**Hand-over after the visit to the city parks department**

They cannot staff the early shift. They want a driverless, battery-powered street sweeper for parks and squares, and they buy for several towns. Plan on 100 a year for ten years.

What they need:
- Sweep a strip at least 1.9 m wide in one pass, taking sand, leaves, drink cans and half-litre bottles. It must not trail dust.
- Carry 150 kg of litter and empty itself without anyone touching the load. The depots have open pits flush with the yard, 700 mm square, which vehicles back up to.
- Work 5 hours without recharging or refilling anything. It charges overnight, within 8 hours, from the depots' chargers for 48 V packs, which give 40 A.
- Between areas, pass gates 1.7 m wide and bars 2.0 m high, and cross dropped kerbs of 40 mm.
- Turn round in one go on a path 6 m wide.
- Climb short 15 % ramps fully loaded. Travel at 7 km/h or more.
- Weigh no more than 900 kg empty, because of the light paving.

Conditions:
- It stands out in rain, road salt, dust and full sun. Electrical gear is to be IP54 at least.
- It works among people, benches and bollards, and will clip some of the furniture. That must not break it.
- If it runs into a person it must stop at once and stay stopped until someone resets it. Stop functions to ISO 13849-1, PL d.

Money: they will pay about €70,000. That leaves us a factory cost of €35,000, tooling included. They have seen dearer machines and said no.

Processes and suppliers are open.

**Design reasoning**

## What the park puts on the wheels

I estimate 680 kg empty. With 115 kg of water and 150 kg of litter that makes 945 kg. The layout puts about 37 % of that on the front. The front wheel's worst case is a full tank with the hopper still empty: about 46 % of 795 kg, or 3,600 N. I double static loads for bumps.

Energy sets the method. A 51.2 V, 230 Ah pack holds 11.8 kWh and weighs 108 kg. Over 5 hours it allows 2.35 kW.

## Choices the gate, the path and the battery make

| Question | Chosen | Loses, and why |
|---|---|---|
| Wheels | One steered in front, two driven behind | Four wheels: at 40° of lock and the same 1,470 mm wheelbase the front brush sweeps a 6.6 m circle. The path is 6 m. |
| Pick-up | Roller throwing litter up a chute | Suction: 25 m/s through a 720 × 80 mm mouth at 3 kPa takes 4.3 kW in the air alone. |
| Side brushes | Two discs a side, 610 and 530 mm | One 610 disc a side: from the 720 mm roller to 1.9 m is 590 mm, so 20 mm of overlap. |
| Emptying | Door in the hopper's bottom | A lifting hopper: the pits are flush, so a mast lifts for nothing. |

The front wheel steers ±62° between steel stops, and 60° is used. The outer brushes ride on arms that fold 65° forward, which brings the width from 2.2 m to 1.54 m, now set by the raised inner brushes. The lidar stands on a low pedestal and the satellite antennas lie under the roof, so the top is at 1,780 mm.

Three wheels tip sooner. The tipping line runs about 280 mm beside the laden centre of mass, and 240 mm with the hopper empty. I put that centre 650 mm up, so the limit is 0.37 g. Full lock at 8 km/h gives 0.59 g, so the controller keeps every turn below 0.2 g: 4.6 km/h at full lock.

## Throwing litter into the hopper

The 340 mm roller turns at 550 rpm, 9.8 m/s at its rim. Reaching the hopper's sill at 700 mm takes 3.7 m/s. It uses 12 N·m, about 0.7 kW. A front flap swings up so that cans and bottles pass under the chute's edge, 100 mm high. A 500 W fan draws the hopper's air through two pleated filters, and four nozzles wet the road ahead of the discs.

## Brushes that float, arms that give way

Each brush arm lies on a pin of its lift lever and can rise freely from it, so the brush follows the road under its own weight. A plate under each mast stops the rise.

The outer arms meet the bollards. Each has a hinge held against its stop by a spring: 398 N × 98 mm = 39 N·m. Brush drag at rated torque is 10 N·m / 0.305 m = 33 N, at most 0.675 m from the hinge, so 22 N·m. The arm stays put while sweeping and yields to about 105 N at the brush. A proximity switch then stops the vehicle.

The inner brushes have no such hinge. Their masts must take the full peak thrust, about 2,500 N at the disc. Bending at the deck is then about 185 MPa in S235 bar of 40 × 30. The same hit puts up to 1,800 N × 0.15 m = 270 N·m on the arm's lift, twice what its actuator gives, so that is a weak spot.

## Axes: needed against available

| Axis | Needed | Available |
|---|---|---|
| Drive, 15 % ramp | 945 × 9.81 × 0.17 × 0.205 m = 323 N·m | 520 peak, 210 continuous |
| Steering at a standstill | 0.7 × 3,600 N × 0.04 m = 101 N·m | 45 N·m servo × 4 by gears, 150 after losses |
| Outer brush lift | 11 kg at 505 mm = 54 N·m | 1,500 N × 84 mm = 126 N·m |
| Arm swing | 33 N × 0.81 m = 27 N·m | 1,500 N × 59 mm at the ends = 88 N·m |
| Roller lift | 20 kg at 260 mm = 51 N·m | 195 N·m |
| Dump door | 150 kg at 183 mm = 269 N·m, plus the door | 2,500 N × 172 mm = 430 N·m |

The structure follows:
- **Side rails**, 40 × 60 × 3 tube: 9,270 N × 1.47 m / 8 over two rails gives 93 MPa, or 187 doubled, against 235.
- **Kingpin**, 40 mm at the lower of two taper roller bearings: a kerb push equal to the wheel load, 298 mm below, gives about 170 MPa in S355. Neither this sum nor the rails' counts fatigue at the welds, the notch at the pin's shoulder or the blow of a run-up at a kerb; these must be calculated before release.
- **Front fork**: two trailing links on coil springs, about 10 mm of wheel travel each way.

The rear axle is bolted on unsprung, so the tail keeps its height as the hopper fills.

## Pieces for 100 vehicles a year

The cost limit rules out large moulds. A tool for a shell over a metre wide would be spread over too few pieces.

| Pieces | Material | Process | What it asks of the shape |
|---|---|---|---|
| Frame, deck, masts, arms | S235 | Sawn tube and bar, laser-cut plate, welded | Straight cuts, common sections |
| Chute, hopper | Stainless 304 | Laser, bend, weld | 1.9 mm sheet mostly, open bends |
| Fork links | S355 | Laser, bend, ream | Wide bend radius |
| Kingpin, head tube, swing posts | S355 | Turned | Round steps, chamfered ends |
| Hubs, lift, pivot and hanger pins | C45 | Turned | Round, few flats |
| Steering gears | C45 | Hobbed | Module 2.5, keyed |
| Shell, roof, doors | ASA | Vacuum-formed, painted | 2 to 3° draft, round edges |
| Pods, pedestal, charging well | PA12 | Sintered | Hollow, no draft needed |
| Motor covers | ASA | Injection-moulded | Two drafted halves |
| Water tank | HDPE | Rotation-moulded | 25 mm corners |

ASA grows about 3 mm per metre more than steel in the sun. The panels therefore slide under shoulder screws or sit on thick foam pads.

Bought in: transaxle with motor and brake, brush and roller motors, actuators, wheels, battery, filters, fan, lidar, navigation computer and safety controller.

## Stopping, and wires across moving arms

Contact edges run along the apron, the tail and both guard hoops. They, the arm switches and the stop buttons go straight to a safety controller. It opens two contactors in series, and either one cuts every drive. A stop lasts until it is reset by hand.

Each outer arm's wires and hose run down its mast and loop over the hinges. The wires part at one plug in the deck and the hose at a tee, so an arm comes off whole. The boards sit in a sealed box behind the right door.

## Building and servicing it

1. Weld and coat the frame; bolt on the rear axle.
2. Fit the fork from below, then the steering drive from above.
3. Hang the litter flap, roller cradle, brush units and, swung open, the dump door; pin on the actuators.
4. Fit filters, fan, electrics, battery and tank.
5. Fit the front shell, skirts, quarter panels, roof, lidar and doors.

A worn roller slides out to the right, past a skirt cover, a bolted arm and a door in the chute. Filters come out through the tail. The disc brushes' screws face down, so the vehicle must be jacked up to change the inner ones. Nobody may work under a jack alone, so each side rail has a pad for a stand under its front end, free once the outer arms are folded. The rear wheels stay down, braked.

## Check against the brief

The model that follows does not yet have the larger battery, the yielding joints for inner and folded arms, or the further, deeper contact edges and longer hoops; all of them hold up its release, and so does the buyer's answer on the hopper.

| Target | Verdict |
|---|---|
| 1.9 m strip | Met: 2.2 m |
| Cans, bottles, dust | To be tested |
| 150 kg of litter | Met by the door's drive as it moves, missed by the hopper. On bumps the shut door's actuator must hold 2 × 269 N·m / 0.172 m = 3,130 N, plus the door's share, which its maker has to confirm. Only 92 L fit below the sill, so leaves fill it long before 150 kg. Would the buyer empty it more often, or pay for a larger vehicle? |
| Empties into the pit | To be tested: the rear tyres, 832 mm apart, straddle the pit. Side walls on the door hold the load to 600 mm, which leaves 50 mm a side; on a flat door it would start 616 mm wide, with 42 mm a side, and spread. By the hinge a corner of about 90 × 60 mm stays open at each wall, and between wall and hopper rim a slit of 10 to 13 mm |
| 5 h on a charge | Missed as the pack ages: 11.8 kWh / 2.3 kW = 5.1 h with a new pack run flat, but 4.1 h at 80 %. It must be 300 Ah: at 80 %, 12.3 kWh / 2.3 kW = 5.3 h. That is 6 % to spare on an estimated 2.3 kW, so the draw must be measured while sweeping. Built like this one it would stand 97 mm taller, and only 47 are free above, so a denser pack must be found |
| 5 h without refilling | Met: the controller rests the pump a quarter of the time, which takes 0.3 L/min × 300 min = 90 L of about 106 L usable. Without rests the tank would last 106 L / 0.4 L/min = 4.4 h. The dust test must be run with the rests |
| Overnight charge | To be tested: 230 Ah / 40 A = 5.8 h, but 300 Ah takes 7.5 h, and the slower end of the charge must fit into the last half hour |
| Gate 1.7 m, bar 2.0 m | Bar met: 1.78 m. Gate to be checked again: 1.54 m as drawn leaves 80 mm a side, and the inner brushes' new edges take part of that |
| 40 mm kerbs | Missed from a standstill: laden, the rear wheels need 5,840 N × 0.122 m = 712 N·m against 520 peak. With a run-up, to be tested. The controller takes kerbs at a slant and with a run-up: one rear wheel then needs 356 N·m and gets 260 + 1,268 N × 0.165 m = 469. The front wheel is only pushed: it needs 3,600 N × 0.122 / 0.165 = 2,660 N and gets 520 N·m / 0.205 m = 2,540 N, so it still needs the run-up. The raised inner brushes clear 56 mm; only rubber flaps hang lower |
| 6 m path | Met as drawn: 5.3 m |
| 15 % ramp | Met on peak torque; motor heating to be tested |
| 7 km/h | Not shown yet: 8 km/h takes 104 rpm at the 410 mm wheels, and the transaxle's data must prove that it gives this under load |
| 900 kg | To be weighed: 680 kg estimated, possibly 770, plus 33 for the larger pack. That pack puts about 185 N more on the front wheel, 5 %, and turns no verdict here |
| IP54 | To be tested; control box, power box, brush motors and actuators are bought to IP65 or better, and transaxle, steering servo, fan, lidar, cameras, sonars, headlights, battery, charging socket, pump, shaker, antennas, level switch and contact edges to IP54. All other electrical gear, such as the roller motor and inverter, must be ordered to the same. Road salt on coating and pins, and the sun's heat in the sealed box, also need a test |
| Clipping furniture | Missed. Folded forward, an arm does not yield head-on, and a hard hit can overload the inner lifts. Inner arms need a sprung hinge, and outer ones a joint that also yields when folded; both are to be worked out |
| Stops on a person | Missed in part: the apron's edge covers 644 mm of the front, the body's sides have none, and bristles reach about 110 mm past the hoop's edge. Edges must span the front, sides and inner brushes, and hoops reach past the bristles; width and turning circle are then to be worked out again. Nor does it stop at once: from 8 km/h the rear brakes need (2.22 m/s)² / (2 × 0.7 × 0.48 × 9.81) = 0.75 m, as braking leaves only 48 % of the laden weight on the rear wheels, and the edges are at most 36 mm deep. Deeper edges and a lower speed near people must be matched to each other |
| PL d | To be validated: the failure rate of each stop chain, from edge or button to brake, has to be calculated first |
| €35,000 | Not costed: every piece must be priced at 100 a year, with its share of the tools, before the design is let go. Formed panels, welded tube, printed small parts and a bought transaxle serve it |

design.py (build123d, millimetres) builds the pieces and their assembly, and ends with product, the parts list, where each made piece names the folder of its shop programs. Part 1 of 8:

FILE: design.py
"""Driverless tricycle street sweeper. x: to the vehicle's left, y: rearward, z: up, origin under the front tyre."""

import math
from functools import cache

from build123d import *


SIDES = (1, -1)  # left, right
UP = (Align.CENTER, Align.CENTER, Align.MIN)
DOWN = (Align.CENTER, Align.CENTER, Align.MAX)
CLEAR = {3: 3.4, 4: 4.5, 5: 5.5, 6: 6.6, 8: 9, 10: 11, 12: 13}  # clearance holes, ISO 273
CLINCH_HOLE, KEY_HOLE = 5.4, 13  # for an M4 self-clinching nut; for the head of an M6 screw
PITCH = {3: 0.5, 4: 0.7, 5: 0.8, 6: 1, 8: 1.25, 10: 1.5, 12: 1.75, 16: 2, 20: 2.5}
T2, T3, T5, T6, T8, T13, T16 = 1.9, 3.04, 4.76, 6.35, 7.94, 12.7, 15.88  # stock sheet and plate
BEND_R, BEND_R_S355 = {T2: 2, T3: 3.2, T5: 5, T6: 8}, {T6: 11, T8: 15}  # inside radii

# ---- Body
HALF_W, FACE_Y, TAIL_Y = 540, -205, 1950
SKIN, SEAM = 4, 4  # wall of the formed panels; gap between two panels
SILL_Z, WAIST_Z, EAVE_Z, CAP_Z, BROW_Z = 450, 600, 1357, 1428, 1502
SHELL_SEAM_Y, DOOR_SEAM_Y, TAIL_SEAM_X = 230, 1132, 378
SIDE_DRAFT, ROOF_DRAFT = 2, 3
DOOR_R, EDGE_R, HOLLOW_R, BEZEL_R, FRAME_R, ROOF_R = 12, 13, 7, 16, 55, 24  # blends of the formed panels
# plans of the front shell: height, front, half width at the seam, crown radius, corner radius
FACE_ROWS = [(420, FACE_Y, 531, 6000, 80), (900, -202, 531, 6000, 80), (1400, -174, 531, 6000, 80)]
FRAME_ROWS = [(420, -200, 540, 20000, 64), (720, -198, 540, 16000, 70), (1220, -200, 540, 4500, 88),
              (1455, -182, 537, 4500, 88), (1520, -200, 531, 4500, 76)]
FACE_WINDOW = [(-400, 1580), (-150, 1322), (50, 1300), (77, 1235), (77, 778), (23, 693), (-400, 611)]  # y, z
VISOR_W, VISOR_H, VISOR_Y, VISOR_Z, VISOR_T = 868, 160, -160, 1102, 3
# sections along y: place, width, lower edge, upper edge, corner radius, rise of the slanted lower corners
BEZEL_ROWS, BEZEL_SLANT = [(-130, 990, 925, 1300, 130, 135), (-226, 871, 967, 1176, 92, 60)], 28
VISOR_ROWS = [(VISOR_Y, 878, 1016, 1188, 84, 36), (-236, 957, 943, 1199, 100, 94)]
CHIN, CHIN_Y, CHIN_TOP = [(-66, 552), (66, 552), (125, 700), (-125, 700)], -188, 690
LAMP_X, LAMP_HOLE, EYE_HOLE = 350, 100, 64
HATCH_W, HATCH_TOP, HATCH_LOW, HATCH_CORNER, HATCH_Y, HATCH_FLOOR = 212, 905, 759, (40, 26), -203, -178
HATCH_GAP, WELL_Y, BOND, OPENING_DEPTH = 2.3, -202, 0.1, 30
HATCH_PIN = (-194, 894, 4, 20)  # y, z, diameter, length
SOCKET_Z, SOCKET_HOLE = 832, 56  # charging socket
SWITCH_X, SOUNDER_AT = 72, (-215, -145)  # key switch and reset button beside the socket; sounder in the apron's hanger
DIMPLE_D, PANEL_HOLE = 33, 22.5  # for M22 barrels, IEC 60947-5-1
SENSOR_BEZEL, BEZEL_FLOOR = (54, 9), 1.5  # diameter, height
FRONT_CAMERAS = [(0, -176, 1415), (0, -199, 724)]  # seats in the face
FRONT_SONARS = [(307, -186, 918), (-307, -186, 918), (470, -142, 1270)]
SIDE_SONAR, SPARE_Z, BLANK_CAP = (516, 15, 743), 834, (30, 1.5)  # a cap over each side sonar keeps the place for a second one
MARKER_X, MARKER_Y, MARKER_Z, MARKER_W, MARKER_H, MARKER_HOLE = 479, -183, 552, 26, 106, 14
MARKER_BASE, MARKER_LENS, LENS_SCREW = 6, (20, 98, 9, 3), 43  # lens: width, length, height in the middle and at the ends
POD_D, POD_H, POD_WALL, POD_HOLE = 108, 66, 3, 56
POD_AT, POD_SEAT_Y, POD_ROOT_X, POD_ARM_Z = (583, -92, 1410), -124, 416, 1404
POD_ARM_ROWS = [(419, -166, 14), (426, -169, 36), (446, -171, 53), (495, -164, 54), (570, -136, 53)]  # x, front, height
POD_SCREWS, POD_CABLE_X, POD_CABLE_D = [(440, 0), (497, 17), (497, -17)], 474, 18
REAR_POD_AT, REAR_POD_SCREW = (600, 1815, 1307), 24
APRON_Y, APRON_SEAT_Y, APRON_BACK, APRON_LOW, APRON_HALF = -198, -182, -140, 366, (325, 394)
PLATE_W, PLATE_H, PLATE_Z, PLATE_SCREW_X = 258, 46, 418, 120
BUMPER_HALF, BUMPER_H, BUMPER_T = 322, 22, 36
LIP_HALF, LIP_SCREW_XS, LIP_SCREW_Z = 270, (-235, -45, 45, 235), 354
ROOF_EDGE_Z, ROOF_Z, PLINTH_Z, ROOF_INSET = 1512, 1566, 1590, 150
ROOF_STEP = [(640, 1566), (950, 1428)]  # y, z of the slope down to the hood
HOOD_Z, HOOD_RISE, HOOD_INSET, HOOD_FALL = 1424, 52, 90, 1.5
HUMP_X, HUMP_Y, HUMP_R = 322, 80, 150
LIDAR_Y, LIDAR_D, LIDAR_Z, LIDAR_H, CAP_D, TOP_Z = 150, 103, 1680, 48, 182, 1780
PEDESTAL_ROWS = [(0, 78), (20, 68), (50, 59), (78, 55), (90, 52)]  # height, radius
WING_X, WING_W, WING_H = 112, 56, (48, 72)
PEDESTAL_SCREW, LIDAR_SCREW, ROOF_HOLE, CAP_WELL = (52, 30), 25, 50, (13, 44)
DOOR_DEPTH, RECESS, CORNER_R = 28, 5, 90
DOOR_STEP_Y, DOOR_CHAMFER_Y = (760, 925), 958
DOOR_OUTLINE = [(SHELL_SEAM_Y + SEAM, SILL_Z + 2), (DOOR_CHAMFER_Y + 2, SILL_Z + 2), (DOOR_SEAM_Y - SEAM / 2, WAIST_Z), (DOOR_SEAM_Y - SEAM / 2, EAVE_Z - SEAM),
                (DOOR_STEP_Y[1], EAVE_Z - SEAM), (DOOR_STEP_Y[0], CAP_Z - SEAM), (SHELL_SEAM_Y + SEAM, CAP_Z - SEAM)]
DOOR_CORNER, DOOR_SEAL, JAMB_LAP, JAMB_TOP = 16, (12, 14), 14, 1445  # seal: width, free height; the jamb stands higher than the roof's rim
BROW_SEAM, ROOF_SEAL_W, ROOF_SEAL_INSETS = 2, 12, (9, 1)  # seals under the roof's rim, at the brow and at the eave
DOOR_RECESS = [(400, 625), (985, 625), (1030, 700), (1030, 1180), (400, 1180)]
QUARTER_RECESS = [(1430, 688), (1780, 688), (1820, 760), (1820, 1180), (1430, 1180)]
DISH_AT, DISH_D, DISH_DEPTH = (1250, 888), 66, 28
HINGE_ZS, HINGE_H, HINGE_LEAF, HINGE_T, HINGE_RISE, HINGE_HOLE, HINGE_PITCH, DOOR_OPEN = (673, 1270), 70, 38, 5, 7, 27, 40, 120
RIB, RIB_LENGTHS, HINGE_PLATE_W, RIB_PAD_W = (20, 20, 2), (820, 700), 24, 50  # steel ribs of the side doors and the tail door
LATCH_Z, LATCH_IN, LATCH_REACH = 960, 50, 70.3
TONGUE_W, TONGUE_RAMP = 26, (5, 30)  # TONGUE_RAMP: rise and angle
TAIL_LATCH_Z, LATCH_PEG = 760, 48  # two pegs keep each latch from turning
SIDE_LAMP_AT = (640, 1468)
TAIL_LAMP_X, TAIL_LAMP_Z = 408, 820
TAIL_SONAR, TAIL_EDGE_HALF, TAIL_EDGE_LEAD = (420, 400), 445, (400, 325)
TAIL_DOOR_LOW = 514
SKIRT_FRONT, SKIRT_LOW, SKIRT_TAIL_Z, ARCH_R = [(468, 448), (600, 315), (640, 110)], 110, 290, 232
COVER_ROWS = [(-96, 74), (62, 83), (70, 72), (140, 68)]  # motor cover: height on the arm, radius
COVER_WALL, COVER_BULGE = 3, [(-80, -48, 30), (78, -86, 40)]  # height, place and radius of the cable bulge
COVER_SCREWS, COVER_WELL_R = [(-8, -48), (-34, -10)], 12
ROOF_SCREW_YS, ROOF_SCREW_Z = (1080, 1240, 1680), 1382
QUARTER_SCREW_YS, QUARTER_SCREW_Z, SHELL_SCREW_AT, SCREW_PAIR = (1270, 1640), 630, (165, 513), 28
# The panels grow 3 mm a metre more than the frame in the sun: they slide under shoulder screws, and are bonded through thick pads
ROOF_SLIDE, PANEL_SLIDE, SHOULDER, HINGE_SLIDE, BOND_PAD = (26, 18), (18, 13), (8, SKIN + 0.2), 9, T6 - T3  # slides: flange, hole
SKIRT_SCREWS, SKIRT_TAIL_SCREW_X = [(560, 420), (800, 420), (1230, 486.4), (1690, 486.4)], 60
ACCESS_Y, ACCESS_Z, ACCESS_LAP = 860, 370, 24  # upper front corner of the notch through which the roller is changed
APRON_CROWN, SKIRT_BACK, GEARBOX_W = 3500, TAIL_Y - 2, 90
SOCKET_SCREW, HATCH_FOOT_X, PILOT = 32, 62, 3.8  # PILOT: for 4.8 screws in plastic
HATCH_OPEN, HATCH_FEET, MAGNET = 110, [(s * HATCH_FOOT_X, HATCH_LOW + 22) for s in SIDES], (6, 3)

# ---- Wheels: solid tyres 4.00-8 on four M12 bolts
WHEEL_R, TYRE_W, RIM_R, TREAD_BLOCKS = 205, 108, 102, 30
WHEELBASE, TRACK = 1470, 940
WHEEL_PCD, WHEEL_PILOT, RIM_DISC = 100, 68, 6

# ---- Brush arms. Along an arm x points outward from the lift pivot.
POST_AT, ARM_ANGLE, ARM_FOLD = (340, 10), 18, 65
INNER_AT, INNER_ANGLE = (305, 480), 46
LIFT_Z, DROOP, BRUSH_LEAN, BRUSH_LIFT, BRUSH_DROP = 305, 6, 4, 12, 4.8  # lift and drop are the two ends of the actuator's stroke
OUTER_REACH, INNER_REACH, INNER_DROP = 505, 265, 10
OUTER_BRUSH, INNER_BRUSH, TUFTS = (305, 610, 89.5), (265, 530, 117), 60  # disc, sweep, height of the bristles
DISC_Z, DISC_T, DISC_PCD = -107, 16, 66
HOOP_X, HOOP_R, HOOP_D, HOOP_WALL, HOOP_LEG, HOOP_TILT = 345, 158, 16, 1.5, 25, 14
HOOP_EDGE, HOOP_EDGE_ARC = (22, 20), 145  # contact edge: reach from the tube's middle, height; how far it runs round each bend
HOOP_NOZZLE = (102, 14, 10)  # its tab: angle round the front bend, height of the fold, lean
ARM_TUBE = 30
BAR = (40, 30)  # masts, knuckles and hangers: width, and thickness along the pin
PIVOT_D, SMALL_D, FORK_GAP, BUSH_D, PIN_PLAY = 16, 10, 32.6, 18, 0.05
PIN_KINDS = {"Lift": (PIVOT_D, 63.4), "Pivot": (PIVOT_D, 45.9), "Hanger": (PIVOT_D, 51.9), "Small": (SMALL_D, 46.4)}  # diameter, grip
SHIM_PACK = (22, PIVOT_D, 3)  # one on each side of a cradle or dump hanger; shims change sides to suit the weldments by 3 either way
ARM_GAP, FLOAT_R, FLOAT, HEEL_TOP = 47, 48, 12, 28  # an arm lies on a pin of its lift lever and rises freely from it
CLIPS = {PIVOT_D: (12, 23, 1.3), SMALL_D: (8, 16, 1)}  # DIN 6799: groove, outside, thickness
MAST_FOOT, HANGER_FOOT, MAST_TOP, TAIL_X, LUG_Z = 30, 25, 165, -85, 176
MAST_STOP = (90, 64)  # under each mast: the heels of a floating arm land on it just past the top of its lift
KNUCKLE_X, KNUCKLE_ENDS, STOP_R, BREAKAWAY = 135, (115, 210), 53, 55
SPRING_ROOT, SPRING_TIP, ARM_SPRING = (90, -105), (315, -75), (30, 4.5, 40, 12)  # breakaway spring: anchors; outside, wire, coils, bore of the eyes
TRIP_AT, TRIP_SENSOR = (203, -14), (12, 30)  # its whole face lies over the knuckle, which it senses until that has given way by about 6 degrees
SHELF_Z, BRACKET_X, BRACKET_W, BRACKET_TOP, TILT_SCREW_Z, MOTOR_SCREW = -80, -54, 50, 42, 28, 34
END_X = BRACKET_X - 2 * T6  # where an arm ends, from the brush axis
SHAFT_D, KEY_W, KEY_REACH, HUB_Z, WASHER_D = 20, 6, 12.8, -90, 32  # key DIN 6885
POST_D, POST_FLATS, POST_TUBE_Z, POST_TUBE_H, POST_TUBE_D, LEVER_Z, LEVER_R = 25, 19, 498.5, 100, 45, 600.3, 70
SWING_ANCHOR, STAND_Y, POST_TAP, POST_BUSH_D = (278, 268), 308, (8, 20), 28
POST_FLANGE_D, POST_PCD = 84, 66
EYE_W, RAM_SIZES = 28, {"Brush": (160, 25), "Lift": (160, 50), "Swing": (210, 100), "Dump": (360, 250)}  # actuators: width of the eyes; pin to pin drawn in, and stroke

# ---- Chassis and upper frame
BEAM, TUBE = (40, 60, 3), (30, 30, 2)
RAIL_X, RAIL_Y, RAIL_TOP = 480, (-110, 1910), SILL_Z + BEAM[1]
CROSS_YS, DECK_END, DECK_Z = (215, 790, 1280, 1890), 960, RAIL_TOP + T8
HEAD_BEAM_X, HEAD_BEAM_END, AXLE_RAIL_X, AXLE_PAD_Z, AXLE_BOLT = 72, 235, 330, 250, (22, 62)
FRAME_X, FRAME_YS, REAR_POST_X, FRAME_TOP = 485, (215, 1195, 1895), 438.8, 1360
BULKHEAD_Y, BULKHEAD_Z = FRAME_YS[0] - TUBE[0] / 2, (720, 1340)
SHELL_BRACKET_ZS, ANTENNA_Z = (600, 1170), 1510
DECK_HOLES, DECK_HOLE_D = [(380, 262), (-380, 262), (8, 560), (-40, 275), (290, 160), (-290, 160)], 40
ARM_PLUG_AT, ARM_SOCKET = (436, 168), (25, 22)  # each outer arm's loom plugs into a socket in the deck: its thread and length
MUDGUARD, MUDGUARD_W = [(1665, 385), (1600, SILL_Z), (1243, SILL_Z), (1243, 245)], 124
STAND_PAD, STAND_PAD_Y = (36, 80, 21), -60  # under the side rails: width, length, hole for the 20 peg of a stand
TOP_TIE_YS, COAX_TIE_YS, SILL_TIE_Y, POST_TIE_Z, TIE_SLOT = (690, 910, 1120, 1290, 1530, 1760), (330, 790, 1160, 1570), 1130, 1060, (12, 5)

# ---- Fork and steering
LEG, LEG_X, LEG_Y, LEG_LOW, CROWN_Z = (25, 50), 107.5, -75, 158, 465
LINK_X, LINK_Z, LINK_STOP, LINK_STOP_HOLE, LINK_SHIM = 85, 262, 32, 25, (22, PIVOT_D, 1)
COIL_X, COIL_Y, COIL_Z, COIL_D, COIL_WIRE, COIL_TURNS, COIL_FREE, SPIGOT = 135, 6, LINK_Z, 56, 10, 9, 217, (34, 10)  # the seats are level with the pivots
AXLE_D, HUB_HALF, WHEEL_BEARING = 25, 45, (25, 52, 15)  # 6205
HEAD_Z, HEAD_D, KING_BEARING, KING_SEATS = (492, 600), 100, (40, 80, 19.75), (503, 602)  # 30208
HEAD_FLANGE_D, HEAD_SCREW, KING_SEAL = 150, (30, 55), (50, 8)
MODULE, GEAR_TEETH, PINION_TEETH, GEAR_W, BACKLASH, GEAR_BORE, GEAR_KEY = 2.5, 72, 18, 25, 0.15, 35, (10, 8, 22)
PINION_Y, PINION_Z, KING_TOP, BRIDGE_Z, STEER = MODULE * (GEAR_TEETH + PINION_TEETH) / 2, (600, 645), 660, 664, 62
PINION_W, GEAR_KEY_REACH, AXLE_HEAD = GEAR_W + 4, GEAR_BORE / 2 + 3.3, (38, 10, 30)  # axle head: diameter, height, across flats
BRIDGE_X, BRIDGE_Y, BRIDGE_SCREW_X, BRIDGE_SCREW_YS, SERVO_SCREW, ENCODER_SCREW = 110, (-100, 170), 135, (10, 145), 42, 26
GUARD_GAP, KEY_SEAT_L = 4, GEAR_KEY[2] + GEAR_KEY[0]
STEER_STOP, STEER_STOP_R = (20, 22), 90  # a peg on the crown runs between two under the deck
MAGNET_THREAD, MAGNET_NOSE, ENCODER_PLAY, ENCODER_WASHER = (8, 12), (10, 7.5), 2.7, (12, 4.3, 1.6)  # the encoder's magnet screw; the encoder centres itself on the nose

# ---- Roller, chute, hopper and filter
ROLLER_AT, ROLLER_D, ROLLER_L, ROLLER_PIN_X, ROLLER_SHAFT, ROLLER_LIFT, ROLLER_DROP = (1050, 170), 340, 720, 335, (-448, 458), 14.5, 6
CRADLE_AT, CRADLE_X, CRADLE_HANGER_X = (790, 330), 385, 417
CRADLE_STOP_Y, CRADLE_STOP = 930, (40, 160)  # under the deck: the floating cradle's left arm meets it just past the top of its lift
TORQUE_AT, TORQUE_TUBE, CRADLE_RAM = (700, 315), (42, 3), (-100, 650, 490)
DRIVE_AT, DRIVE_SCREW, DRIVE_TRAVEL, FLANGE_BOLT = (760, 195), 44, (-25, 15), 45  # travel: to tension the belt, and to lay it on; FLANGE_BOLT: UCFL204
IDLER_BOLTS, ROLLER_SLEEVE, ROLLER_PORT_R, ROLLER_DOOR_LAP = [(836, 325), (848, 288)], (26, 2.5), ROLLER_D / 2 + 8, 24
PULLEYS, BELT_X, BELT = (56, 200), 445, (9.7, 4.2, 8)  # XPZ section, ISO 4184: top, bottom, depth
BELT_POSTS, BELT_POST_HS, BELT_GUARD_DEPTH, BELT_ROOM = [(835, 189), (920, 215), (920, 150)], (25, 40), 42, (34, 16)
BACK_PLATE_X = CRADLE_X + T13 + BELT_POST_HS[0]
BELT_GUARD_X, WASHER = BACK_PLATE_X + T2 + BELT_POST_HS[1] + SKIN, (12, 6.4, 1.6)
CHUTE_X, CHUTE_LOW, WALL_Y = 370, 100, CROSS_YS[2] - BEAM[0] / 2
CHUTE = [(865, CHUTE_LOW), (865, 262), (1168, 878), (WALL_Y - T2, 878)]
SHAFT_SLOT = [(1015, 50), (1068, 50), (1068, 160), (1100, 226), (1100, 260), (1066, 260), (1015, 160)]
FLAP_T, FLAP_Z, FLAP_SCREW_Z, STRIP_H = 4, (6, 130), 118, 20
FLAP_AT, FLAP_BAR, FLAP_EAR_X, FLAP_CRANK, FLAP_RAM_X, FLAP_BUSH = (843, FLAP_SCREW_Z), 20, 357, 25, -250, (12, 14, 12, 20, 1)
FLAP_HALF, FLAP_RAM_Z = FLAP_EAR_X - 1.2, FLAP_AT[1] - FLAP_CRANK + sum(RAM_SIZES["Lift"])
LONG_FLAP, SHORT_FLAP = (2 * CHUTE_X, (-315, -105, 105, 315)), (386, (-160, -60, 60, 160))  # length, screws
HOPPER_X, HOPPER_BACK, HOPPER_LOW = AXLE_RAIL_X - BEAM[0] / 2 - T2, CROSS_YS[3] - BEAM[0] / 2 - T2, 368
HOPPER_FLOOR = [(WALL_Y, 700), (WALL_Y, 686), (1575, 384), (1575, HOPPER_LOW)]
MOUTH, MOUTH_Z, OPENING_R, SEAL_W, SEAL_T, SQUEEZE = (590, 140), 770, 20, 24, 10, 3
DUMP_AT, DUMP_ARM_H, DUMP_BEAM_Y, DUMP_RAM_X, DUMP_RAM, DUMP_OPEN = (1540, CRADLE_AT[1]), 40, 1735, 374, [(1850, 722), (1735, 370)], 60
DUMP_Y, DUMP_HOLE = (HOPPER_FLOOR[-1][0] + HOPPER_BACK + T2) / 2, (2 * HOPPER_X, HOPPER_BACK - HOPPER_FLOOR[-1][0] - T2)
DUMP_BEAM, DUMP_SEAL, DUMP_CORNERS = (60, 60, 3), (20, 18), (30, 10)  # seal: width, free height; the rim squeezes it by a third
DUMP_Z = DUMP_AT[1] + DUMP_ARM_H / 2
DUMP_WALL = (5, 44, 126, 320)  # gap to the hopper's side; front edge and its top, from the hinge; radius round the hinge
FILTER_Y, FILTER_Z, FILTER_BOX, FILTER_FRONT, FILTER, FILTER_X, FILTER_WINDOW = 1577, 915, (910, 175), WALL_Y - 5, (350, 500, 70), 178, (244, 440)
GASKET, GASKET_SQUEEZE, FAN_PCD, FAN_INLET, FAN_OUTLET, FAN_REACH = (5, 20), 1.5, 400, 160, (120, 125), 330  # GASKET: of a filter, thickness and width
FILTER_SEAT_Z = FILTER_Z + T2 + GASKET[0] - GASKET_SQUEEZE
LID_Z, SHAKER_Z, KNOB_AT, KNOB_STUD = FILTER_Z + FILTER_BOX[1] + T3, FILTER_SEAT_Z + FILTER[2] + T5, (FILTER_X, 232), 120
FOOT, FOOT_THREAD, KEEPER_H = (30, 8), (14, 26), 14  # a knob's swivel foot: its base; where its thread starts and ends
FILTER_OPENING, FILTER_HATCH_LAP, FILTER_HATCH_GAP = (740, 142), 22, FLAP_T - 0.5
FILTER_BUFFER = (30, 46)  # on the hatch: the shaker can't walk the filters off their windows
FILTER_HATCH_SCREWS = [(x, s * (FILTER_OPENING[1] + FILTER_HATCH_LAP) / 2) for s in SIDES for x in range(-360, 361, 240)]
DUCT_Z, DUCT_MOUTH, DUCT_WALL, DUCT_SOCKET = LID_Z + 2 + FAN_OUTLET[1] / 2, (164, 134), 3, 20
VENT_SLOT, VENT_ZS = (160, 14), [DUCT_Z + 20 * k for k in range(-3, 4)]

# ---- Battery, water and electrics
BATTERY, BATTERY_AT, BATTERY_FEET = (420, 560, 320), (-230, 630), (150, 297)
TANK, TANK_AT, ROTO_WALL, ROTO_R, STRAP_X = (400, 560, 570), (235, 630), 5, 25, 110
STRAP_W, STRAP_LINER, STRAP_GAP, STRAP_BLOCK_H = 30, 3, 12, 20  # the straps end over the deck, so that their screws draw any tank down
TANK_OUTLET, LEVEL_AT, DRAIN_AT, OUTLET_D, TANK_VENT = (-25, 45), (-155, 70), (100, -60), 20, 2
FILLER_Z, FILLER_D, FILLER_BEND, FILLER_RISE = 505, 50, 40, 55  # the filler stands right behind the left door, and overflows there
PUMP_AT, PUMP_FEET = (210, 85), 45
NOZZLE_X, NOZZLE_LEAN, NOZZLE_TAB, TEE = 370, 30, (30, 22, 24), (20, 20)  # tab: foot, bend to nozzle, width; tee: height and reach of its ports
# cased units: width, height, depth and place
POWER_BOX, POWER_AT = (240, 170, 100), (-120, 1130)
CONVERTER, CONVERTER_AT = (200, 110, 70), (200, 1085)
LOGIC_SUPPLY, LOGIC_AT = (120, 70, 50), (170, 830)
COMPUTER, COMPUTER_AT = (240, 150, 80), (230, 1230)
INVERTER, INVERTER_AT = (220, 140, 70), (-245, 375)
# The boards live in a sealed box over the battery, behind the right door. In the box x points forward, y up and z toward the lid.
CONTROL_BOX, CONTROL_AT, BOX_WALL, BOX_LID = (600, 400, 145), (-300, 780), 5, 15
BOX_RAIL_ZS, BOX_LUG_X, BOX_BOSS, BOX_CORNER = (FILTER_Z - TUBE[1] / 2, FRAME_TOP + TUBE[1] / 2), 250, 16, (288, 188)
BACKPLANE, BACKPLANE_SCREW, BACKPLANE_Z = (550, 350), (260, 160), 13
ZONE_BOARD, ZONE_ATS = (160, 100), [(x, -85) for x in (190, 10, -170)]  # left, right, middle
MAIN_BOARD, MAIN_AT = (170, 100), (-10, 95)
SAFETY, SAFETY_AT = (90, 80, 70), (190, 100)
GLANDS, GLAND_H = {"Large": (32, 15), "Medium": (25, 12.5), "Small": (16, 6)}, 22  # thread, and the bundle that the insert closes on
BOARD_T, BOARD_EDGE, STANDOFF = 2, 5, 10
BULKHEAD_HOLES, BULKHEAD_HOLE_D = [(-400, 1090), (-210, 1290), (-152, 880), (-105, 790)], 50
LEAD_Z = 52  # of a brush motor's socket
TAB_W, TAB_FOOT, SPACER = 30, 62, (33, 26)
TRACTION_AT, TERMINAL_LEAN, TERMINAL_AT, CASE_FLANGE = (-110, 96), 30, (85, 0, 155), 4
CRADLE_HEAD, CRADLE_TIP, ROLLER_CORE = [(665, 278), (665, 360), (845, 360)], [(1120, 205), (1120, 135)], 80
SHAKER_SCREW = (38, 22)
BUMPER_LEAD, LID_HOLE = (-290, APRON_LOW + BUMPER_H / 2), 25
RING_D, RING_Z, GRUB_Z, GRUB_ANGLES = 28.2, (2.3, 33.3), 29, (0, 120)  # inner ring of a flange unit


# ======== Helpers


def tan(degrees):
    return math.tan(math.radians(degrees))


def polar(radius, degrees):
    return radius * math.cos(math.radians(degrees)), radius * math.sin(math.radians(degrees))


def circle_of(diameter, count, start=0):
    return [polar(diameter / 2, start + 360 * k / count) for k in range(count)]


def corners(x, y):
    return [(a * x, b * y) for a in SIDES for b in SIDES]


def oblong(x, y):
    return [(-x, -y), (x, -y), (x, y), (-x, y)]


def front_plane(y):
    """Sketch plane with x and z as its axes, facing forward."""
    return Plane.XZ.offset(-y)


def outline(points, radius=0, grow=0):
    """A polygon with rounded corners, grown all round."""
    turn = sum(a[0] * b[1] - a[1] * b[0] for a, b in zip(points, [*points[1:], points[0]]))
    with BuildSketch() as shape:
        Polygon(*(points if turn > 0 else points[::-1]), align=None)
        if radius:
            fillet(shape.vertices(), radius)
        if grow:
            offset(amount=grow)
    return shape.sketch


def holes(places, diameter):
    """Round holes in the open sketch."""
    with Locations(*places):
        Circle(diameter / 2, mode=Mode.SUBTRACT)


def boss(plane, places, diameter, height, mode=Mode.ADD):
    """Round bosses on a plane of the open part."""
    with BuildSketch(plane) as shape:
        with Locations(*places):
            Circle(diameter / 2)
    extrude(shape.sketch, amount=height, mode=mode)


def bore(plane, places, diameter, depth):
    boss(plane, places, diameter, depth, Mode.SUBTRACT)


def arc_slot(centre, radius, start, swing, pin):
    """A slot in the open sketch, in which a pin swings through an angle."""
    play = math.degrees((0.3 + PIN_PLAY) / 2 / radius)
    with BuildLine(mode=Mode.PRIVATE) as path:
        CenterArc(centre, radius, start + play, swing - 2 * play)
    SlotArc(path.edge(), pin + 0.3, mode=Mode.SUBTRACT)


def folded(points, t, radii=BEND_R):
    """Section of a bent sheet: one face runs through the points, and the metal lies on its left."""
    path = [Vector(*p) for p in points]
    ways = [(b - a).normalized() for a, b in zip(path, path[1:])]
    lefts = [Vector(-w.Y, w.X) for w in ways]
    other = [p + (a + b) * (t / (1 + a.dot(b))) for p, a, b in zip(path, [lefts[0], *lefts], [*lefts, lefts[-1]])]
    with BuildSketch() as section:
        add(outline([(p.X, p.Y) for p in path + other[::-1]]))
        for k in range(1, len(path) - 1):
            inner, outer = (other[k], path[k]) if ways[k - 1].cross(ways[k]).Z > 0 else (path[k], other[k])
            for corner, radius in ((inner, radii[t]), (outer, radii[t] + t)):
                fillet(section.vertices().sort_by_distance(corner)[0], radius)
    return section.sketch


def box_tube(width, height, wall, length):
    """Sawn tube along z from 0."""
    with BuildPart() as tube:
        with BuildSketch():
            RectangleRounded(width, height, 2 * wall)
            RectangleRounded(width - 2 * wall, height - 2 * wall, wall, mode=Mode.SUBTRACT)
        extrude(amount=length)
    return tube.part


def ring(outside, inside, length):
    with BuildPart() as tube:
        with BuildSketch():
            Circle(outside / 2)
            if inside:
                Circle(inside / 2, mode=Mode.SUBTRACT)
        extrude(amount=length)
    return tube.part


def stepped(outside, inside=(), edge=0.6):
    """A turned piece from (diameter, from, to) steps, with its ends and mouths chamfered."""
    def contour(steps, sign):
        points = [(d / 2, z) for d, *ends in steps for z in ends]
        (r0, z0), (r1, z1) = points[0], points[-1]
        return [(r0 - sign * edge, z0), (r0, z0 + edge), *points[1:-1], (r1, z1 - edge), (r1 - sign * edge, z1)]

    return turned(contour(outside, 1) + (contour(inside, -1)[::-1] if inside else [(0, outside[-1][2]), (0, outside[0][1])]))


def keyway(width, reach, low, high, mode=Mode.SUBTRACT):
    """A key or its slot on the +x side of the open part."""
    with BuildSketch(Plane.XY.offset(low)) as shape:
        Rectangle(reach, width, align=(Align.MIN, Align.CENTER))
    extrude(shape.sketch, amount=high - low, mode=mode)


def turned(profile):
    """A solid about z from (radius, height) points."""
    with BuildPart() as solid:
        with BuildSketch(Plane.XZ):
            add(outline(profile))
        revolve(axis=Axis.Z)
    return solid.part


def other_hand(part, about=Plane.YZ):
    with BuildPart() as piece:
        add(part)
        mirror(about=about, mode=Mode.REPLACE)
    return piece.part


def facing(at, toward, across=None):
    """The place whose z points the given way."""
    return Plane(origin=at, z_dir=toward, x_dir=across).location


def point(place, *local):
    """A point of a place, in the vehicle's frame."""
    return [round(v, 3) for v in (place * Pos(*local or (0, 0, 0))).position]


def way(place, *local):
    """A direction of a place, in the vehicle's frame."""
    return [round(v, 6) for v in (place * Pos(*local or (0, 0, 1))).position - place.position]


def dish(floor, inset, depth=40):
    """A 45 degree hollow over a flat seat at z = 0, as it lies the given depth under the skin."""
    radius = floor / 2 + (HOLLOW_R + inset) * tan(22.5)
    with BuildPart() as hollow:
        add(turned([(0, -inset), (radius, -inset), (radius + depth, depth - inset), (0, depth - inset)]))
        fillet(hollow.faces().sort_by(Axis.Z)[0].edges(), HOLLOW_R + inset)
    return hollow.part


def recess(shape, inset, depth=20, slope=30, radius=HOLLOW_R):
    """The same over any outline, given as a function of how much it is grown."""
    with BuildPart() as hollow:
        with BuildSketch(Plane.XY.offset(inset - depth)):
            add(shape(depth / tan(slope) + inset * tan(slope / 2)))
        extrude(amount=depth, taper=90 - slope)
        mirror(about=Plane.XY, mode=Mode.REPLACE)
        fillet(hollow.faces().sort_by(Axis.Z)[0].edges(), radius + inset)
    return hollow.part


# ======== Places

AHEAD, ASTERN, ABOVE, BELOW, ACROSS = (0, -1, 0), (0, 1, 0), (0, 0, 1), (0, 0, -1), (1, 0, 0)
FRONT_SEATS = [facing(at, AHEAD, ACROSS) for at in FRONT_CAMERAS + FRONT_SONARS]
SIDE_SEATS = [facing((s * SIDE_SONAR[0], *SIDE_SONAR[1:]), (s, 0, 0), ABOVE) for s in SIDES]
TAIL_SEATS = [facing((s * TAIL_SONAR[0], SKIRT_BACK, TAIL_SONAR[1]), ASTERN, ACROSS) for s in SIDES]
MARKER_SEATS = [facing((s * MARKER_X, MARKER_Y, MARKER_Z), AHEAD, ACROSS) for s in SIDES]
DISH_SEATS = [facing((s * (HALF_W - DISH_DEPTH), *DISH_AT), (s, 0, 0), ABOVE) for s in SIDES]
# hinge places: x along the skin toward the fixed panel, y into the body
HINGE_PLACES = [Location((s * HALF_W, DOOR_SEAM_Y, z)) * Rot(0, 0, 90) * Rot(90 - 90 * s, 0, 0) for s in SIDES for z in HINGE_ZS]
TAIL_PLACES = [Location((s * TAIL_SEAM_X, TAIL_Y, z)) * Rot(0, 0, 90 - 90 * s) * Rot(90 + 90 * s, 0, 0) for s in (-1, 1) for z in HINGE_ZS]
WRAP = Rot(0, 0, SIDE_DRAFT)
TAIL_LAMP_SEATS = [facing((s * TAIL_LAMP_X, TAIL_Y - (TAIL_LAMP_X - TAIL_SEAM_X) * tan(SIDE_DRAFT), TAIL_LAMP_Z), (s * tan(SIDE_DRAFT), 1, 0), (1, -s * tan(SIDE_DRAFT), 0)) for s in SIDES]
LATCH_SEATS = [facing((s * HALF_W, SHELL_SEAM_Y + LATCH_IN, LATCH_Z), (s, 0, 0), AHEAD) for s in SIDES] + [facing((TAIL_SEAM_X - LATCH_IN, TAIL_Y, TAIL_LATCH_Z), ASTERN, ACROSS)]
WING_SEATS = [facing((s * (WING_X - 26), 0, sum(WING_H) / 2), (s * (WING_H[1] - WING_H[0]), 0, 52), ASTERN) for s in SIDES]


def on_roof_side(s, y, z):
    return facing((s * (HALF_W - (z - EAVE_Z) * tan(ROOF_DRAFT)), y, z), (s, 0, tan(ROOF_DRAFT)), ASTERN)


def on_shell_side(s, y, z):
    lean = tan(SIDE_DRAFT)
    return facing((s * (HALF_W + (y - SHELL_SEAM_Y) * lean), y, z), (s, -lean, 0), (-lean, -s, 0))


ROOF_SCREW_SEATS = [on_roof_side(s, y, ROOF_SCREW_Z) for s in SIDES for y in ROOF_SCREW_YS]
SIDE_LAMP_SEATS = [on_roof_side(s, *SIDE_LAMP_AT) for s in SIDES]
# brush units: left outer, right outer, left inner, right inner
MASTS = [Pos(s * at[0], at[1], LIFT_Z) * Rot(0, 0, 90 - s * (90 + angle)) for at, angle in ((POST_AT, ARM_ANGLE), (INNER_AT, INNER_ANGLE)) for s in SIDES]
LINKS = [mast * Rot(0, DROOP, 0) for mast in MASTS]
HEADS = [link * Pos(OUTER_REACH, 0, 0) * Rot(s * BRUSH_LEAN, 0, 0) for link, s in zip(LINKS, SIDES)] + [link * Pos(INNER_REACH, 0, -INNER_DROP) for link in LINKS[2:]]
TAIL_FACE = Plane((0, TAIL_Y, 0), x_dir=(-1, 0, 0), z_dir=ASTERN)
ACCESS_SCREWS = [(ACCESS_Y - ACCESS_LAP / 2, SKIRT_LOW + 25)] + [(ACCESS_Y - ACCESS_LAP / 2 + 216 * k, ACCESS_Z + ACCESS_LAP / 2) for k in range(3)]
ROLLER_DOOR_SCREWS = [(ROLLER_AT[0] + y, ROLLER_AT[1] + z) for y, z in circle_of(2 * ROLLER_PORT_R + ROLLER_DOOR_LAP, 8)[:4]]
WHEELS = [facing((0, 0, WHEEL_R), (-1, 0, 0), ABOVE)] + [facing((s * TRACK / 2, WHEELBASE, WHEEL_R), (s, 0, 0), ABOVE) for s in SIDES]
HANDED = [link * Rot(90 - 90 * s, 0, 0) for link, s in zip(LINKS, SIDES)]  # on the outer links, with y rearward on both
LEVER_ANGLE = 180 + ARM_FOLD / 2 + ARM_ANGLE
LEVERS = [mast * Pos(0, 0, LEVER_Z + T16 / 2 - LIFT_Z) * Rot(90 - 90 * s, 0, 0) for mast, s in zip(MASTS, SIDES)]
SWING_Z = LEVER_Z + T16 + 0.2 + EYE_W / 2
# actuators: rear pin, rod pin, way of the pins. Four lifts, two swings, the roller's lift, the litter flap, the dump door.
RAMS = [(point(mast, TAIL_X, 0, LUG_Z), point(link, TAIL_X, 0, 0), way(mast, 0, -1, 0)) for mast, link in zip(MASTS, LINKS)]
RAMS += [((s * SWING_ANCHOR[0], SWING_ANCHOR[1], SWING_Z), (*point(lever, *polar(LEVER_R, LEVER_ANGLE), 0)[:2], SWING_Z), (0, 0, s)) for lever, s in zip(LEVERS, SIDES)]
RAMS += [(CRADLE_RAM, (*CRADLE_RAM[:2], TORQUE_AT[1]), ACROSS), (*[(FLAP_RAM_X, FLAP_AT[0] - FLAP_CRANK, z) for z in (FLAP_RAM_Z, FLAP_AT[1] - FLAP_CRANK)], ACROSS),
         (*[(DUMP_RAM_X, *at) for at in DUMP_RAM], ACROSS)]


def along(start, end, pins):
    """The place at start whose z points to end, with y along the pins."""
    reach = Vector(*end) - Vector(*start)
    return facing(tuple(start), reach, Vector(*pins).cross(reach))


BARRELS = [along(*ram) for ram in RAMS]
RODS = [barrel * Pos(0, 0, math.dist(rear, tip)) for barrel, (rear, tip, _) in zip(BARRELS, RAMS)]
# bushed pivots: four lifts, two knuckles, two of the cradle, the roller's lever, two of the dump door
HANGERS = [(s * CRADLE_HANGER_X, *CRADLE_AT) for s in SIDES] + [(CRADLE_RAM[0], *CRADLE_AT)] + [(s * AXLE_RAIL_X, *DUMP_AT) for s in SIDES]
PIVOTS = [mast * Rot(90 * s, 0, 0) for mast, s in zip(MASTS, SIDES * 2)] + [link * Pos(KNUCKLE_X, 0, 0) for link in LINKS[:2]] + [facing(at, (at[0], 0, 0), ABOVE) for at in HANGERS]
FLOAT_STOPS = [link * Pos(-FLOAT_R, 0, 0) * Rot(90 * s, 0, 0) for link, s in zip(LINKS, SIDES * 2)] + [Pos(0, -FLOAT_R, 0) * PIVOTS[8]]
# pins, under their heads
LUG_OUT = Pos(0, 0, BAR[1] / 2 + T8)
LIFT_PINS = [at * Pos(0, 0, ARM_GAP / 2 + T8) for at in PIVOTS[:4] + FLOAT_STOPS]
PIVOT_PINS = [PIVOTS[k] * Pos(0, 0, FORK_GAP / 2 + T6) for k in (4, 5, 8)]
HANGER_PINS = [PIVOTS[k] * Pos(0, 0, FORK_GAP / 2 + SHIM_PACK[2]) for k in (6, 7, 9, 10)]
ACTUATOR_PINS = [end * Rot(-90 * SIDES[k % 2], 0, 0) * (Pos(0, 0, EYE_W / 2 + 0.2) if k in (4, 5) else LUG_OUT) for k in range(len(RAMS)) for end in (BARRELS[k], RODS[k])]
ARM_PINS = [link * Pos(x, s * y, 0) * LUG_OUT for link, s in zip(LINKS, SIDES) for x, y in (SPRING_ROOT, SPRING_TIP, (KNUCKLE_X + STOP_R, 0))]
PINS = {"Lift": LIFT_PINS, "Pivot": PIVOT_PINS, "Hanger": HANGER_PINS, "Small": ACTUATOR_PINS + ARM_PINS}
TRIP_SEATS = [link * Pos(TRIP_AT[0], s * TRIP_AT[1], FORK_GAP / 2) for link, s in zip(LINKS, SIDES)]
HOOPS = [link * Pos(HOOP_X, 0, 0) * Rot(0, -HOOP_TILT, 0) for link in LINKS[:2]]
ARM_SPRINGS = [along(point(at, *SPRING_ROOT, 0), point(at, *SPRING_TIP, 0), way(at)) for at in HANDED]
LEG_PIVOTS = [facing((s * LEG_X, LEG_Y, LINK_Z), (s, 0, 0), ABOVE) for s in SIDES]
STEER_STOPS = [Pos(0, -STEER_STOP_R, CROWN_Z + T16)] + [Rot(0, 0, s * (STEER + 2 * math.degrees(math.asin(STEER_STOP[0] / 2 / STEER_STOP_R)))) * Pos(0, -STEER_STOP_R, RAIL_TOP - STEER_STOP[1]) for s in SIDES]
SIDE_Y = (CHUTE[0][0] + WALL_Y) / 2
FLAP_SEATS = [facing((0, y, FLAP_SCREW_Z), ASTERN, (-1, 0, 0)) for y in (FLAP_AT[0] + FLAP_BAR / 2, WALL_Y)]
FLAP_SEATS += [facing((s * (CHUTE_X + sheets * T2), SIDE_Y, FLAP_SCREW_Z), (s, 0, 0), (0, s, 0)) for sheets, s in enumerate(SIDES, 1)]
ROLLER_DOOR_SEATS = [facing((-CHUTE_X - T2, *at), (-1, 0, 0)) for at in ROLLER_DOOR_SCREWS]


def on_hoop(k, angle):
    """A place on the front bend of a hoop, counted from its tip, with x outward."""
    return HOOPS[k] * Pos(HOOP_R, -SIDES[k] * (ARM_TUBE / 2 + HOOP_LEG)) * Rot(0, 0, -SIDES[k] * angle) * Pos(HOOP_R, 0)


def behind_bulkhead(x, z):
    return facing((x, BULKHEAD_Y + T3, z), ASTERN, (-1, 0, 0))


def case_screws(size):
    return corners(size[0] / 2 + 10, size[1] / 2 - 15)


def board_screws(size):
    return corners(size[0] / 2 - BOARD_EDGE, size[1] / 2 - BOARD_EDGE)


CASES = [(behind_bulkhead(*POWER_AT), POWER_BOX), (behind_bulkhead(*CONVERTER_AT), CONVERTER), (facing((COMPUTER_AT[0], BULKHEAD_Y, COMPUTER_AT[1]), AHEAD, ACROSS), COMPUTER),
         (facing((INVERTER_AT[0], WALL_Y, INVERTER_AT[1]), ASTERN, (-1, 0, 0)), INVERTER), (behind_bulkhead(*LOGIC_AT), LOGIC_SUPPLY)]
CONTROL = facing((*CONTROL_AT, sum(BOX_RAIL_ZS) / 2), (-1, 0, 0), AHEAD)
BOX_RAIL_X, BOX_LUGS = CONTROL_AT[0] + TUBE[0] / 2, corners(BOX_LUG_X, (BOX_RAIL_ZS[1] - BOX_RAIL_ZS[0]) / 2)
IN_BOX = CONTROL * Pos(0, 0, BACKPLANE_Z + T3)
BOARDS = [(Pos(*at), ZONE_BOARD) for at in ZONE_ATS] + [(Pos(*MAIN_AT) * Rot(0, 0, 180), MAIN_BOARD)]
# cable glands on the box: size, and seat on the wall
GLAND_SEATS = {
    "supply": ("Large", facing((CONTROL_BOX[0] / 2, 15, 45), ACROSS)),
    **{zone: ("Medium", facing((x + 20, -CONTROL_BOX[1] / 2, 85), AHEAD)) for zone, (x, _) in zip(("left", "right", "middle"), ZONE_ATS)},
    "front": ("Medium", facing((CONTROL_BOX[0] / 2, 160, 70), ACROSS)), "rear": ("Medium", facing((-CONTROL_BOX[0] / 2, 110, 60), (-1, 0, 0))),
    "computer": ("Small", facing((CONTROL_BOX[0] / 2, 50, 95), ACROSS)), "contactor": ("Small", facing((CONTROL_BOX[0] / 2, 92, 130), ACROSS))}
CASE_SCREWS = [at * Pos(x, y, 0) for at, size in CASES for x, y in case_screws(size)]
BULKHEAD_SCREWS, INVERTER_SCREWS = CASE_SCREWS[:12] + CASE_SCREWS[16:], CASE_SCREWS[12:16]
BOARD_POSTS = [tuple(point(at, x, y, 0)[:2]) for at, size in BOARDS for x, y in board_screws(size)]
SAFETY_SCREWS = [(SAFETY_AT[0] + x, SAFETY_AT[1] + y) for x, y in case_screws(SAFETY)]
DOOR_HINGES = HINGE_PLACES + TAIL_PLACES[:2]
FIXED_SIDES = HINGE_PLACES + [at * WRAP for at in TAIL_PLACES]
SKIRT_SEATS = [facing((s * HALF_W, y, z), (s, 0, 0), (0, s, 0)) for s in SIDES for y, z in SKIRT_SCREWS]
SKIRT_SEATS += [facing((s * SKIRT_TAIL_SCREW_X, SKIRT_BACK, SKIRT_SCREWS[0][1]), ASTERN, (-1, 0, 0)) for s in SIDES]
QUARTER_SEATS = [facing((s * HALF_W, y, QUARTER_SCREW_Z), (s, 0, 0), (0, -s, 0)) for s in SIDES for y in QUARTER_SCREW_YS]
SHELL_SEATS = [on_shell_side(s, *SHELL_SCREW_AT) for s in SIDES]
SPARE_SEATS = [Pos(s * (FACE_ROWS[0][2] - HALF_W), 0, 0) * on_shell_side(s, SIDE_SONAR[1], SPARE_Z) for s in SIDES]
ACCESS_SEATS = [facing((s * HALF_W, *at), (s, 0, 0)) for s in SIDES for at in ACCESS_SCREWS]
VISOR_SEAT = facing((0, VISOR_Y, VISOR_Z), AHEAD, ACROSS)
LAMP_SEATS = [VISOR_SEAT * Pos(s * LAMP_X, 0, VISOR_T) for s in SIDES]
SOCKET_SEAT = facing((0, HATCH_FLOOR, SOCKET_Z), AHEAD, ACROSS)
SWITCH_SEATS, SOUNDER_SEAT = [SOCKET_SEAT * Pos(s * SWITCH_X, 0) for s in SIDES], facing((*SOUNDER_AT, RAIL_TOP - T3), BELOW, ACROSS)
LIP_SEAT = facing((0, APRON_SEAT_Y + SKIN, LIP_SCREW_Z), AHEAD, ACROSS)
ARM_SOCKET_SEATS = [facing((s * ARM_PLUG_AT[0], ARM_PLUG_AT[1], RAIL_TOP), BELOW, ACROSS) for s in SIDES]
PLATE_SEAT = facing((0, APRON_SEAT_Y, PLATE_Z), AHEAD, ACROSS)
# a nozzle wets the road just ahead of each brush: two ride on the hoops, two hang under the first cross member
NOZZLE_TABS = [on_hoop(k, HOOP_NOZZLE[0]) * Rot(0, HOOP_NOZZLE[2], 0) * facing((-HOOP_D / 2 - T3 - 0.5, 0, HOOP_NOZZLE[1]), ACROSS, ABOVE) for k in (0, 1)]
NOZZLE_TABS += [facing((s * NOZZLE_X, CROSS_YS[0] - BEAM[0] / 2 - 5, SILL_Z - T3), ABOVE, AHEAD) for s in SIDES]
NOZZLE_SEAT = Rot(0, -NOZZLE_LEAN, 0) * facing((NOZZLE_TAB[1], 0, 0), BELOW, ACROSS)
NOZZLE_SEATS = [at * NOZZLE_SEAT * facing((0, 0, -T3), BELOW, ACROSS) for at in NOZZLE_TABS[:2]] + [at * NOZZLE_SEAT for at in NOZZLE_TABS[2:]]
TRAY, LID, FLIP = Pos(0, FILTER_Y, FILTER_Z + T2), Pos(0, FILTER_Y, LID_Z), Rot(180, 0, 0)
FILTER_HATCH_SEAT = facing((0, HOPPER_BACK + T2, FILTER_Z + T2 + FILTER_OPENING[1] / 2), ASTERN, ACROSS)
TANK_PORTS = [facing((x, -TANK[1] / 2, z), AHEAD, ACROSS) for x, z in (TANK_OUTLET, LEVEL_AT)] + [facing((*DRAIN_AT, 0), BELOW, ACROSS)]
FILLER_SEAT = facing((TANK[0] / 2, 0, FILLER_Z), ACROSS, ABOVE)
FLAP_SCREWS = [at * Pos(x, 0) for at, (_, xs) in zip(FLAP_SEATS, [LONG_FLAP] * 2 + [SHORT_FLAP] * 2) for x in xs]
# self-clinching nuts: the sheet, its thickness, and the places where the screws enter it
CLINCHED = [("Bulkhead-1", T3, BULKHEAD_SCREWS), ("Chute wall-1", T2, FLAP_SCREWS[4:8] + INVERTER_SCREWS),
            ("Chute side-1", T2, FLAP_SCREWS[8:12]), ("Open chute side-1", T2, ROLLER_DOOR_SEATS), ("Roller door-1", T2, FLAP_SCREWS[12:]),
            ("Filter lid-1", T3, [LID * Pos(x, y) for x, y in circle_of(FAN_PCD, 6)]), ("Hopper back-1", T2, [FILTER_HATCH_SEAT * Pos(x, y) for x, y in FILTER_HATCH_SCREWS]),
            ("Left skirt-1", T2, ACCESS_SEATS[:4]), ("Right skirt-1", T2, ACCESS_SEATS[4:])]
# under the pods: left front, right front, left rear, right rear
POD_SEATS = [facing((s * x, y, z - POD_H / 2), BELOW, ACROSS) for x, y, z in (POD_AT, REAR_POD_AT) for s in SIDES]

# end washers: four brushes, two swing posts, the steering pinion
SHAFT_ENDS = [at * Pos(0, 0, DISC_Z - DISC_T) * Rot(180, 0, 0) for at in HEADS] + [Pos(s * POST_AT[0], POST_AT[1], LEVER_Z + T16) for s in SIDES] + [Pos(0, PINION_Y, PINION_Z[0]) * Rot(180, 0, 0)]

# ---- Sockets and cable holds
LEFT, RIGHT, HANDS = ACROSS, (-1, 0, 0), ("left", "right")
SOCKET_H, MOUNT_H = 10, 5
SOCKETS = {"SB175": (58, 29), "SB50": (39, 20), "lead": (64, 16), "M40": (44, 44), "M12": (16, 16), "M8": (12, 12), "SMA": (8, 8)}
# on each cased unit: plug, face, place along that face
CASE_PORTS = [
    {"battery": ("SB175", ASTERN, -40), "battery bus": ("M12 4", ASTERN, 40), "inverter": ("SB50", BELOW, -95), "inverter bus": ("M12 4", BELOW, -60), "servo": ("M12 power 4", BELOW, -32),
     "charge": ("SB50", BELOW, 15), "roller bus": ("M12 4", BELOW, 53), "roller": ("SB50", BELOW, 92), "fan": ("M12 power 4", ABOVE, -20), "converter": ("SB50", ABOVE, 90),
     "control": ("M12 8", RIGHT, 50), "hatch": ("M12 4", ASTERN, 90), "logic": ("M12 power 4", LEFT, -50)},
    {"48 V": ("SB50", ABOVE, -70), "24 V": ("lead", BELOW, 30)},
    {"lidar": ("M12 8", ABOVE, -100), "radio 1": ("SMA", ABOVE, -50), "radio 2": ("SMA", ABOVE, -72), "satellite 2": ("SMA", ABOVE, -25), "brow": ("SMA", AHEAD, -80), "rear pod": ("SMA", ABOVE, 30),
     "front pod": ("SMA", LEFT, 35), "satellite 1": ("SMA", ABOVE, 92), "eye": ("SMA", BELOW, -80), "chin": ("SMA", BELOW, -40), "supply": ("M12 4", RIGHT, 35)},
    {"link": ("M40 2", ASTERN, -35), "bus": ("M12 4", RIGHT, -20), "phases": ("M40 3", LEFT, 20), "encoder": ("M12 8", ASTERN, 60)},
    {"48 V": ("M12 power 4", RIGHT, 0), "24 V": ("lead", ABOVE, 20)}]
SAFETY_PORTS = {"link": (6, (-30, 22)), "stops": (10, (-30, -15)), "front": (4, (30, 26)), "outputs": (8, (30, -8)), "left arm": (5, (0, -22)), "right arm": (5, (0, 12))}  # pluggable terminals: pins, place
BATTERY_PORTS = [("SB175", Pos(70, -110, BATTERY[2])), ("M12 4", Pos(150, -110, BATTERY[2]))]
SERVO_PORT, ROLLER_PORT, FAN_PORT, ENCODER_PORT = facing((-40, 0, 211), RIGHT), facing((0, 0, -230), BELOW), facing((0, -60, 205), AHEAD), Pos(0, 0, 24)
BRUSH_PORT, RAM_PORT = facing((-38, 0, LEAD_Z), RIGHT, ABOVE), Pos(-38, 0, 106)
PUMP_PORTS = [facing((0, 80, TANK_OUTLET[1]), ASTERN)] + [facing((s * 23, 55, 57), (s, 0, 1)) for s in SIDES]


def port(case, name):
    (at, (width, height, depth)), (_, out, shift) = CASES[case], CASE_PORTS[case][name]
    row = Vector(ABOVE if out[0] else ACROSS)
    return facing(Vector(point(at, 0, 0, depth / 2)) + Vector(out[0] * width, out[1] * depth, out[2] * height) / 2 + row * shift, out, row)


def on_bulkhead(x, z, run, side=ASTERN):
    return "Bulkhead-1", facing((x, BULKHEAD_Y + T3 * (side == ASTERN), z), side, run)


def on_deck(x, y, side=ABOVE):
    return "Deck-1", facing((x, y, DECK_Z if side == ABOVE else RAIL_TOP), side, ASTERN)


def in_shell(s, y, z, upright, half=FACE_ROWS[0][2]):
    lean = tan(SIDE_DRAFT)
    return "Front shell-1", facing((s * (half - SKIN + (y - SHELL_SEAM_Y) * lean), y, z), (-s, lean, 0), ABOVE if upright else (s * lean, 1, 0))


def in_box(x, y):
    return "Backplane-1", IN_BOX * Pos(x, y)


SLOPE = Vector(0, *CHUTE[2]) - Vector(0, *CHUTE[1])
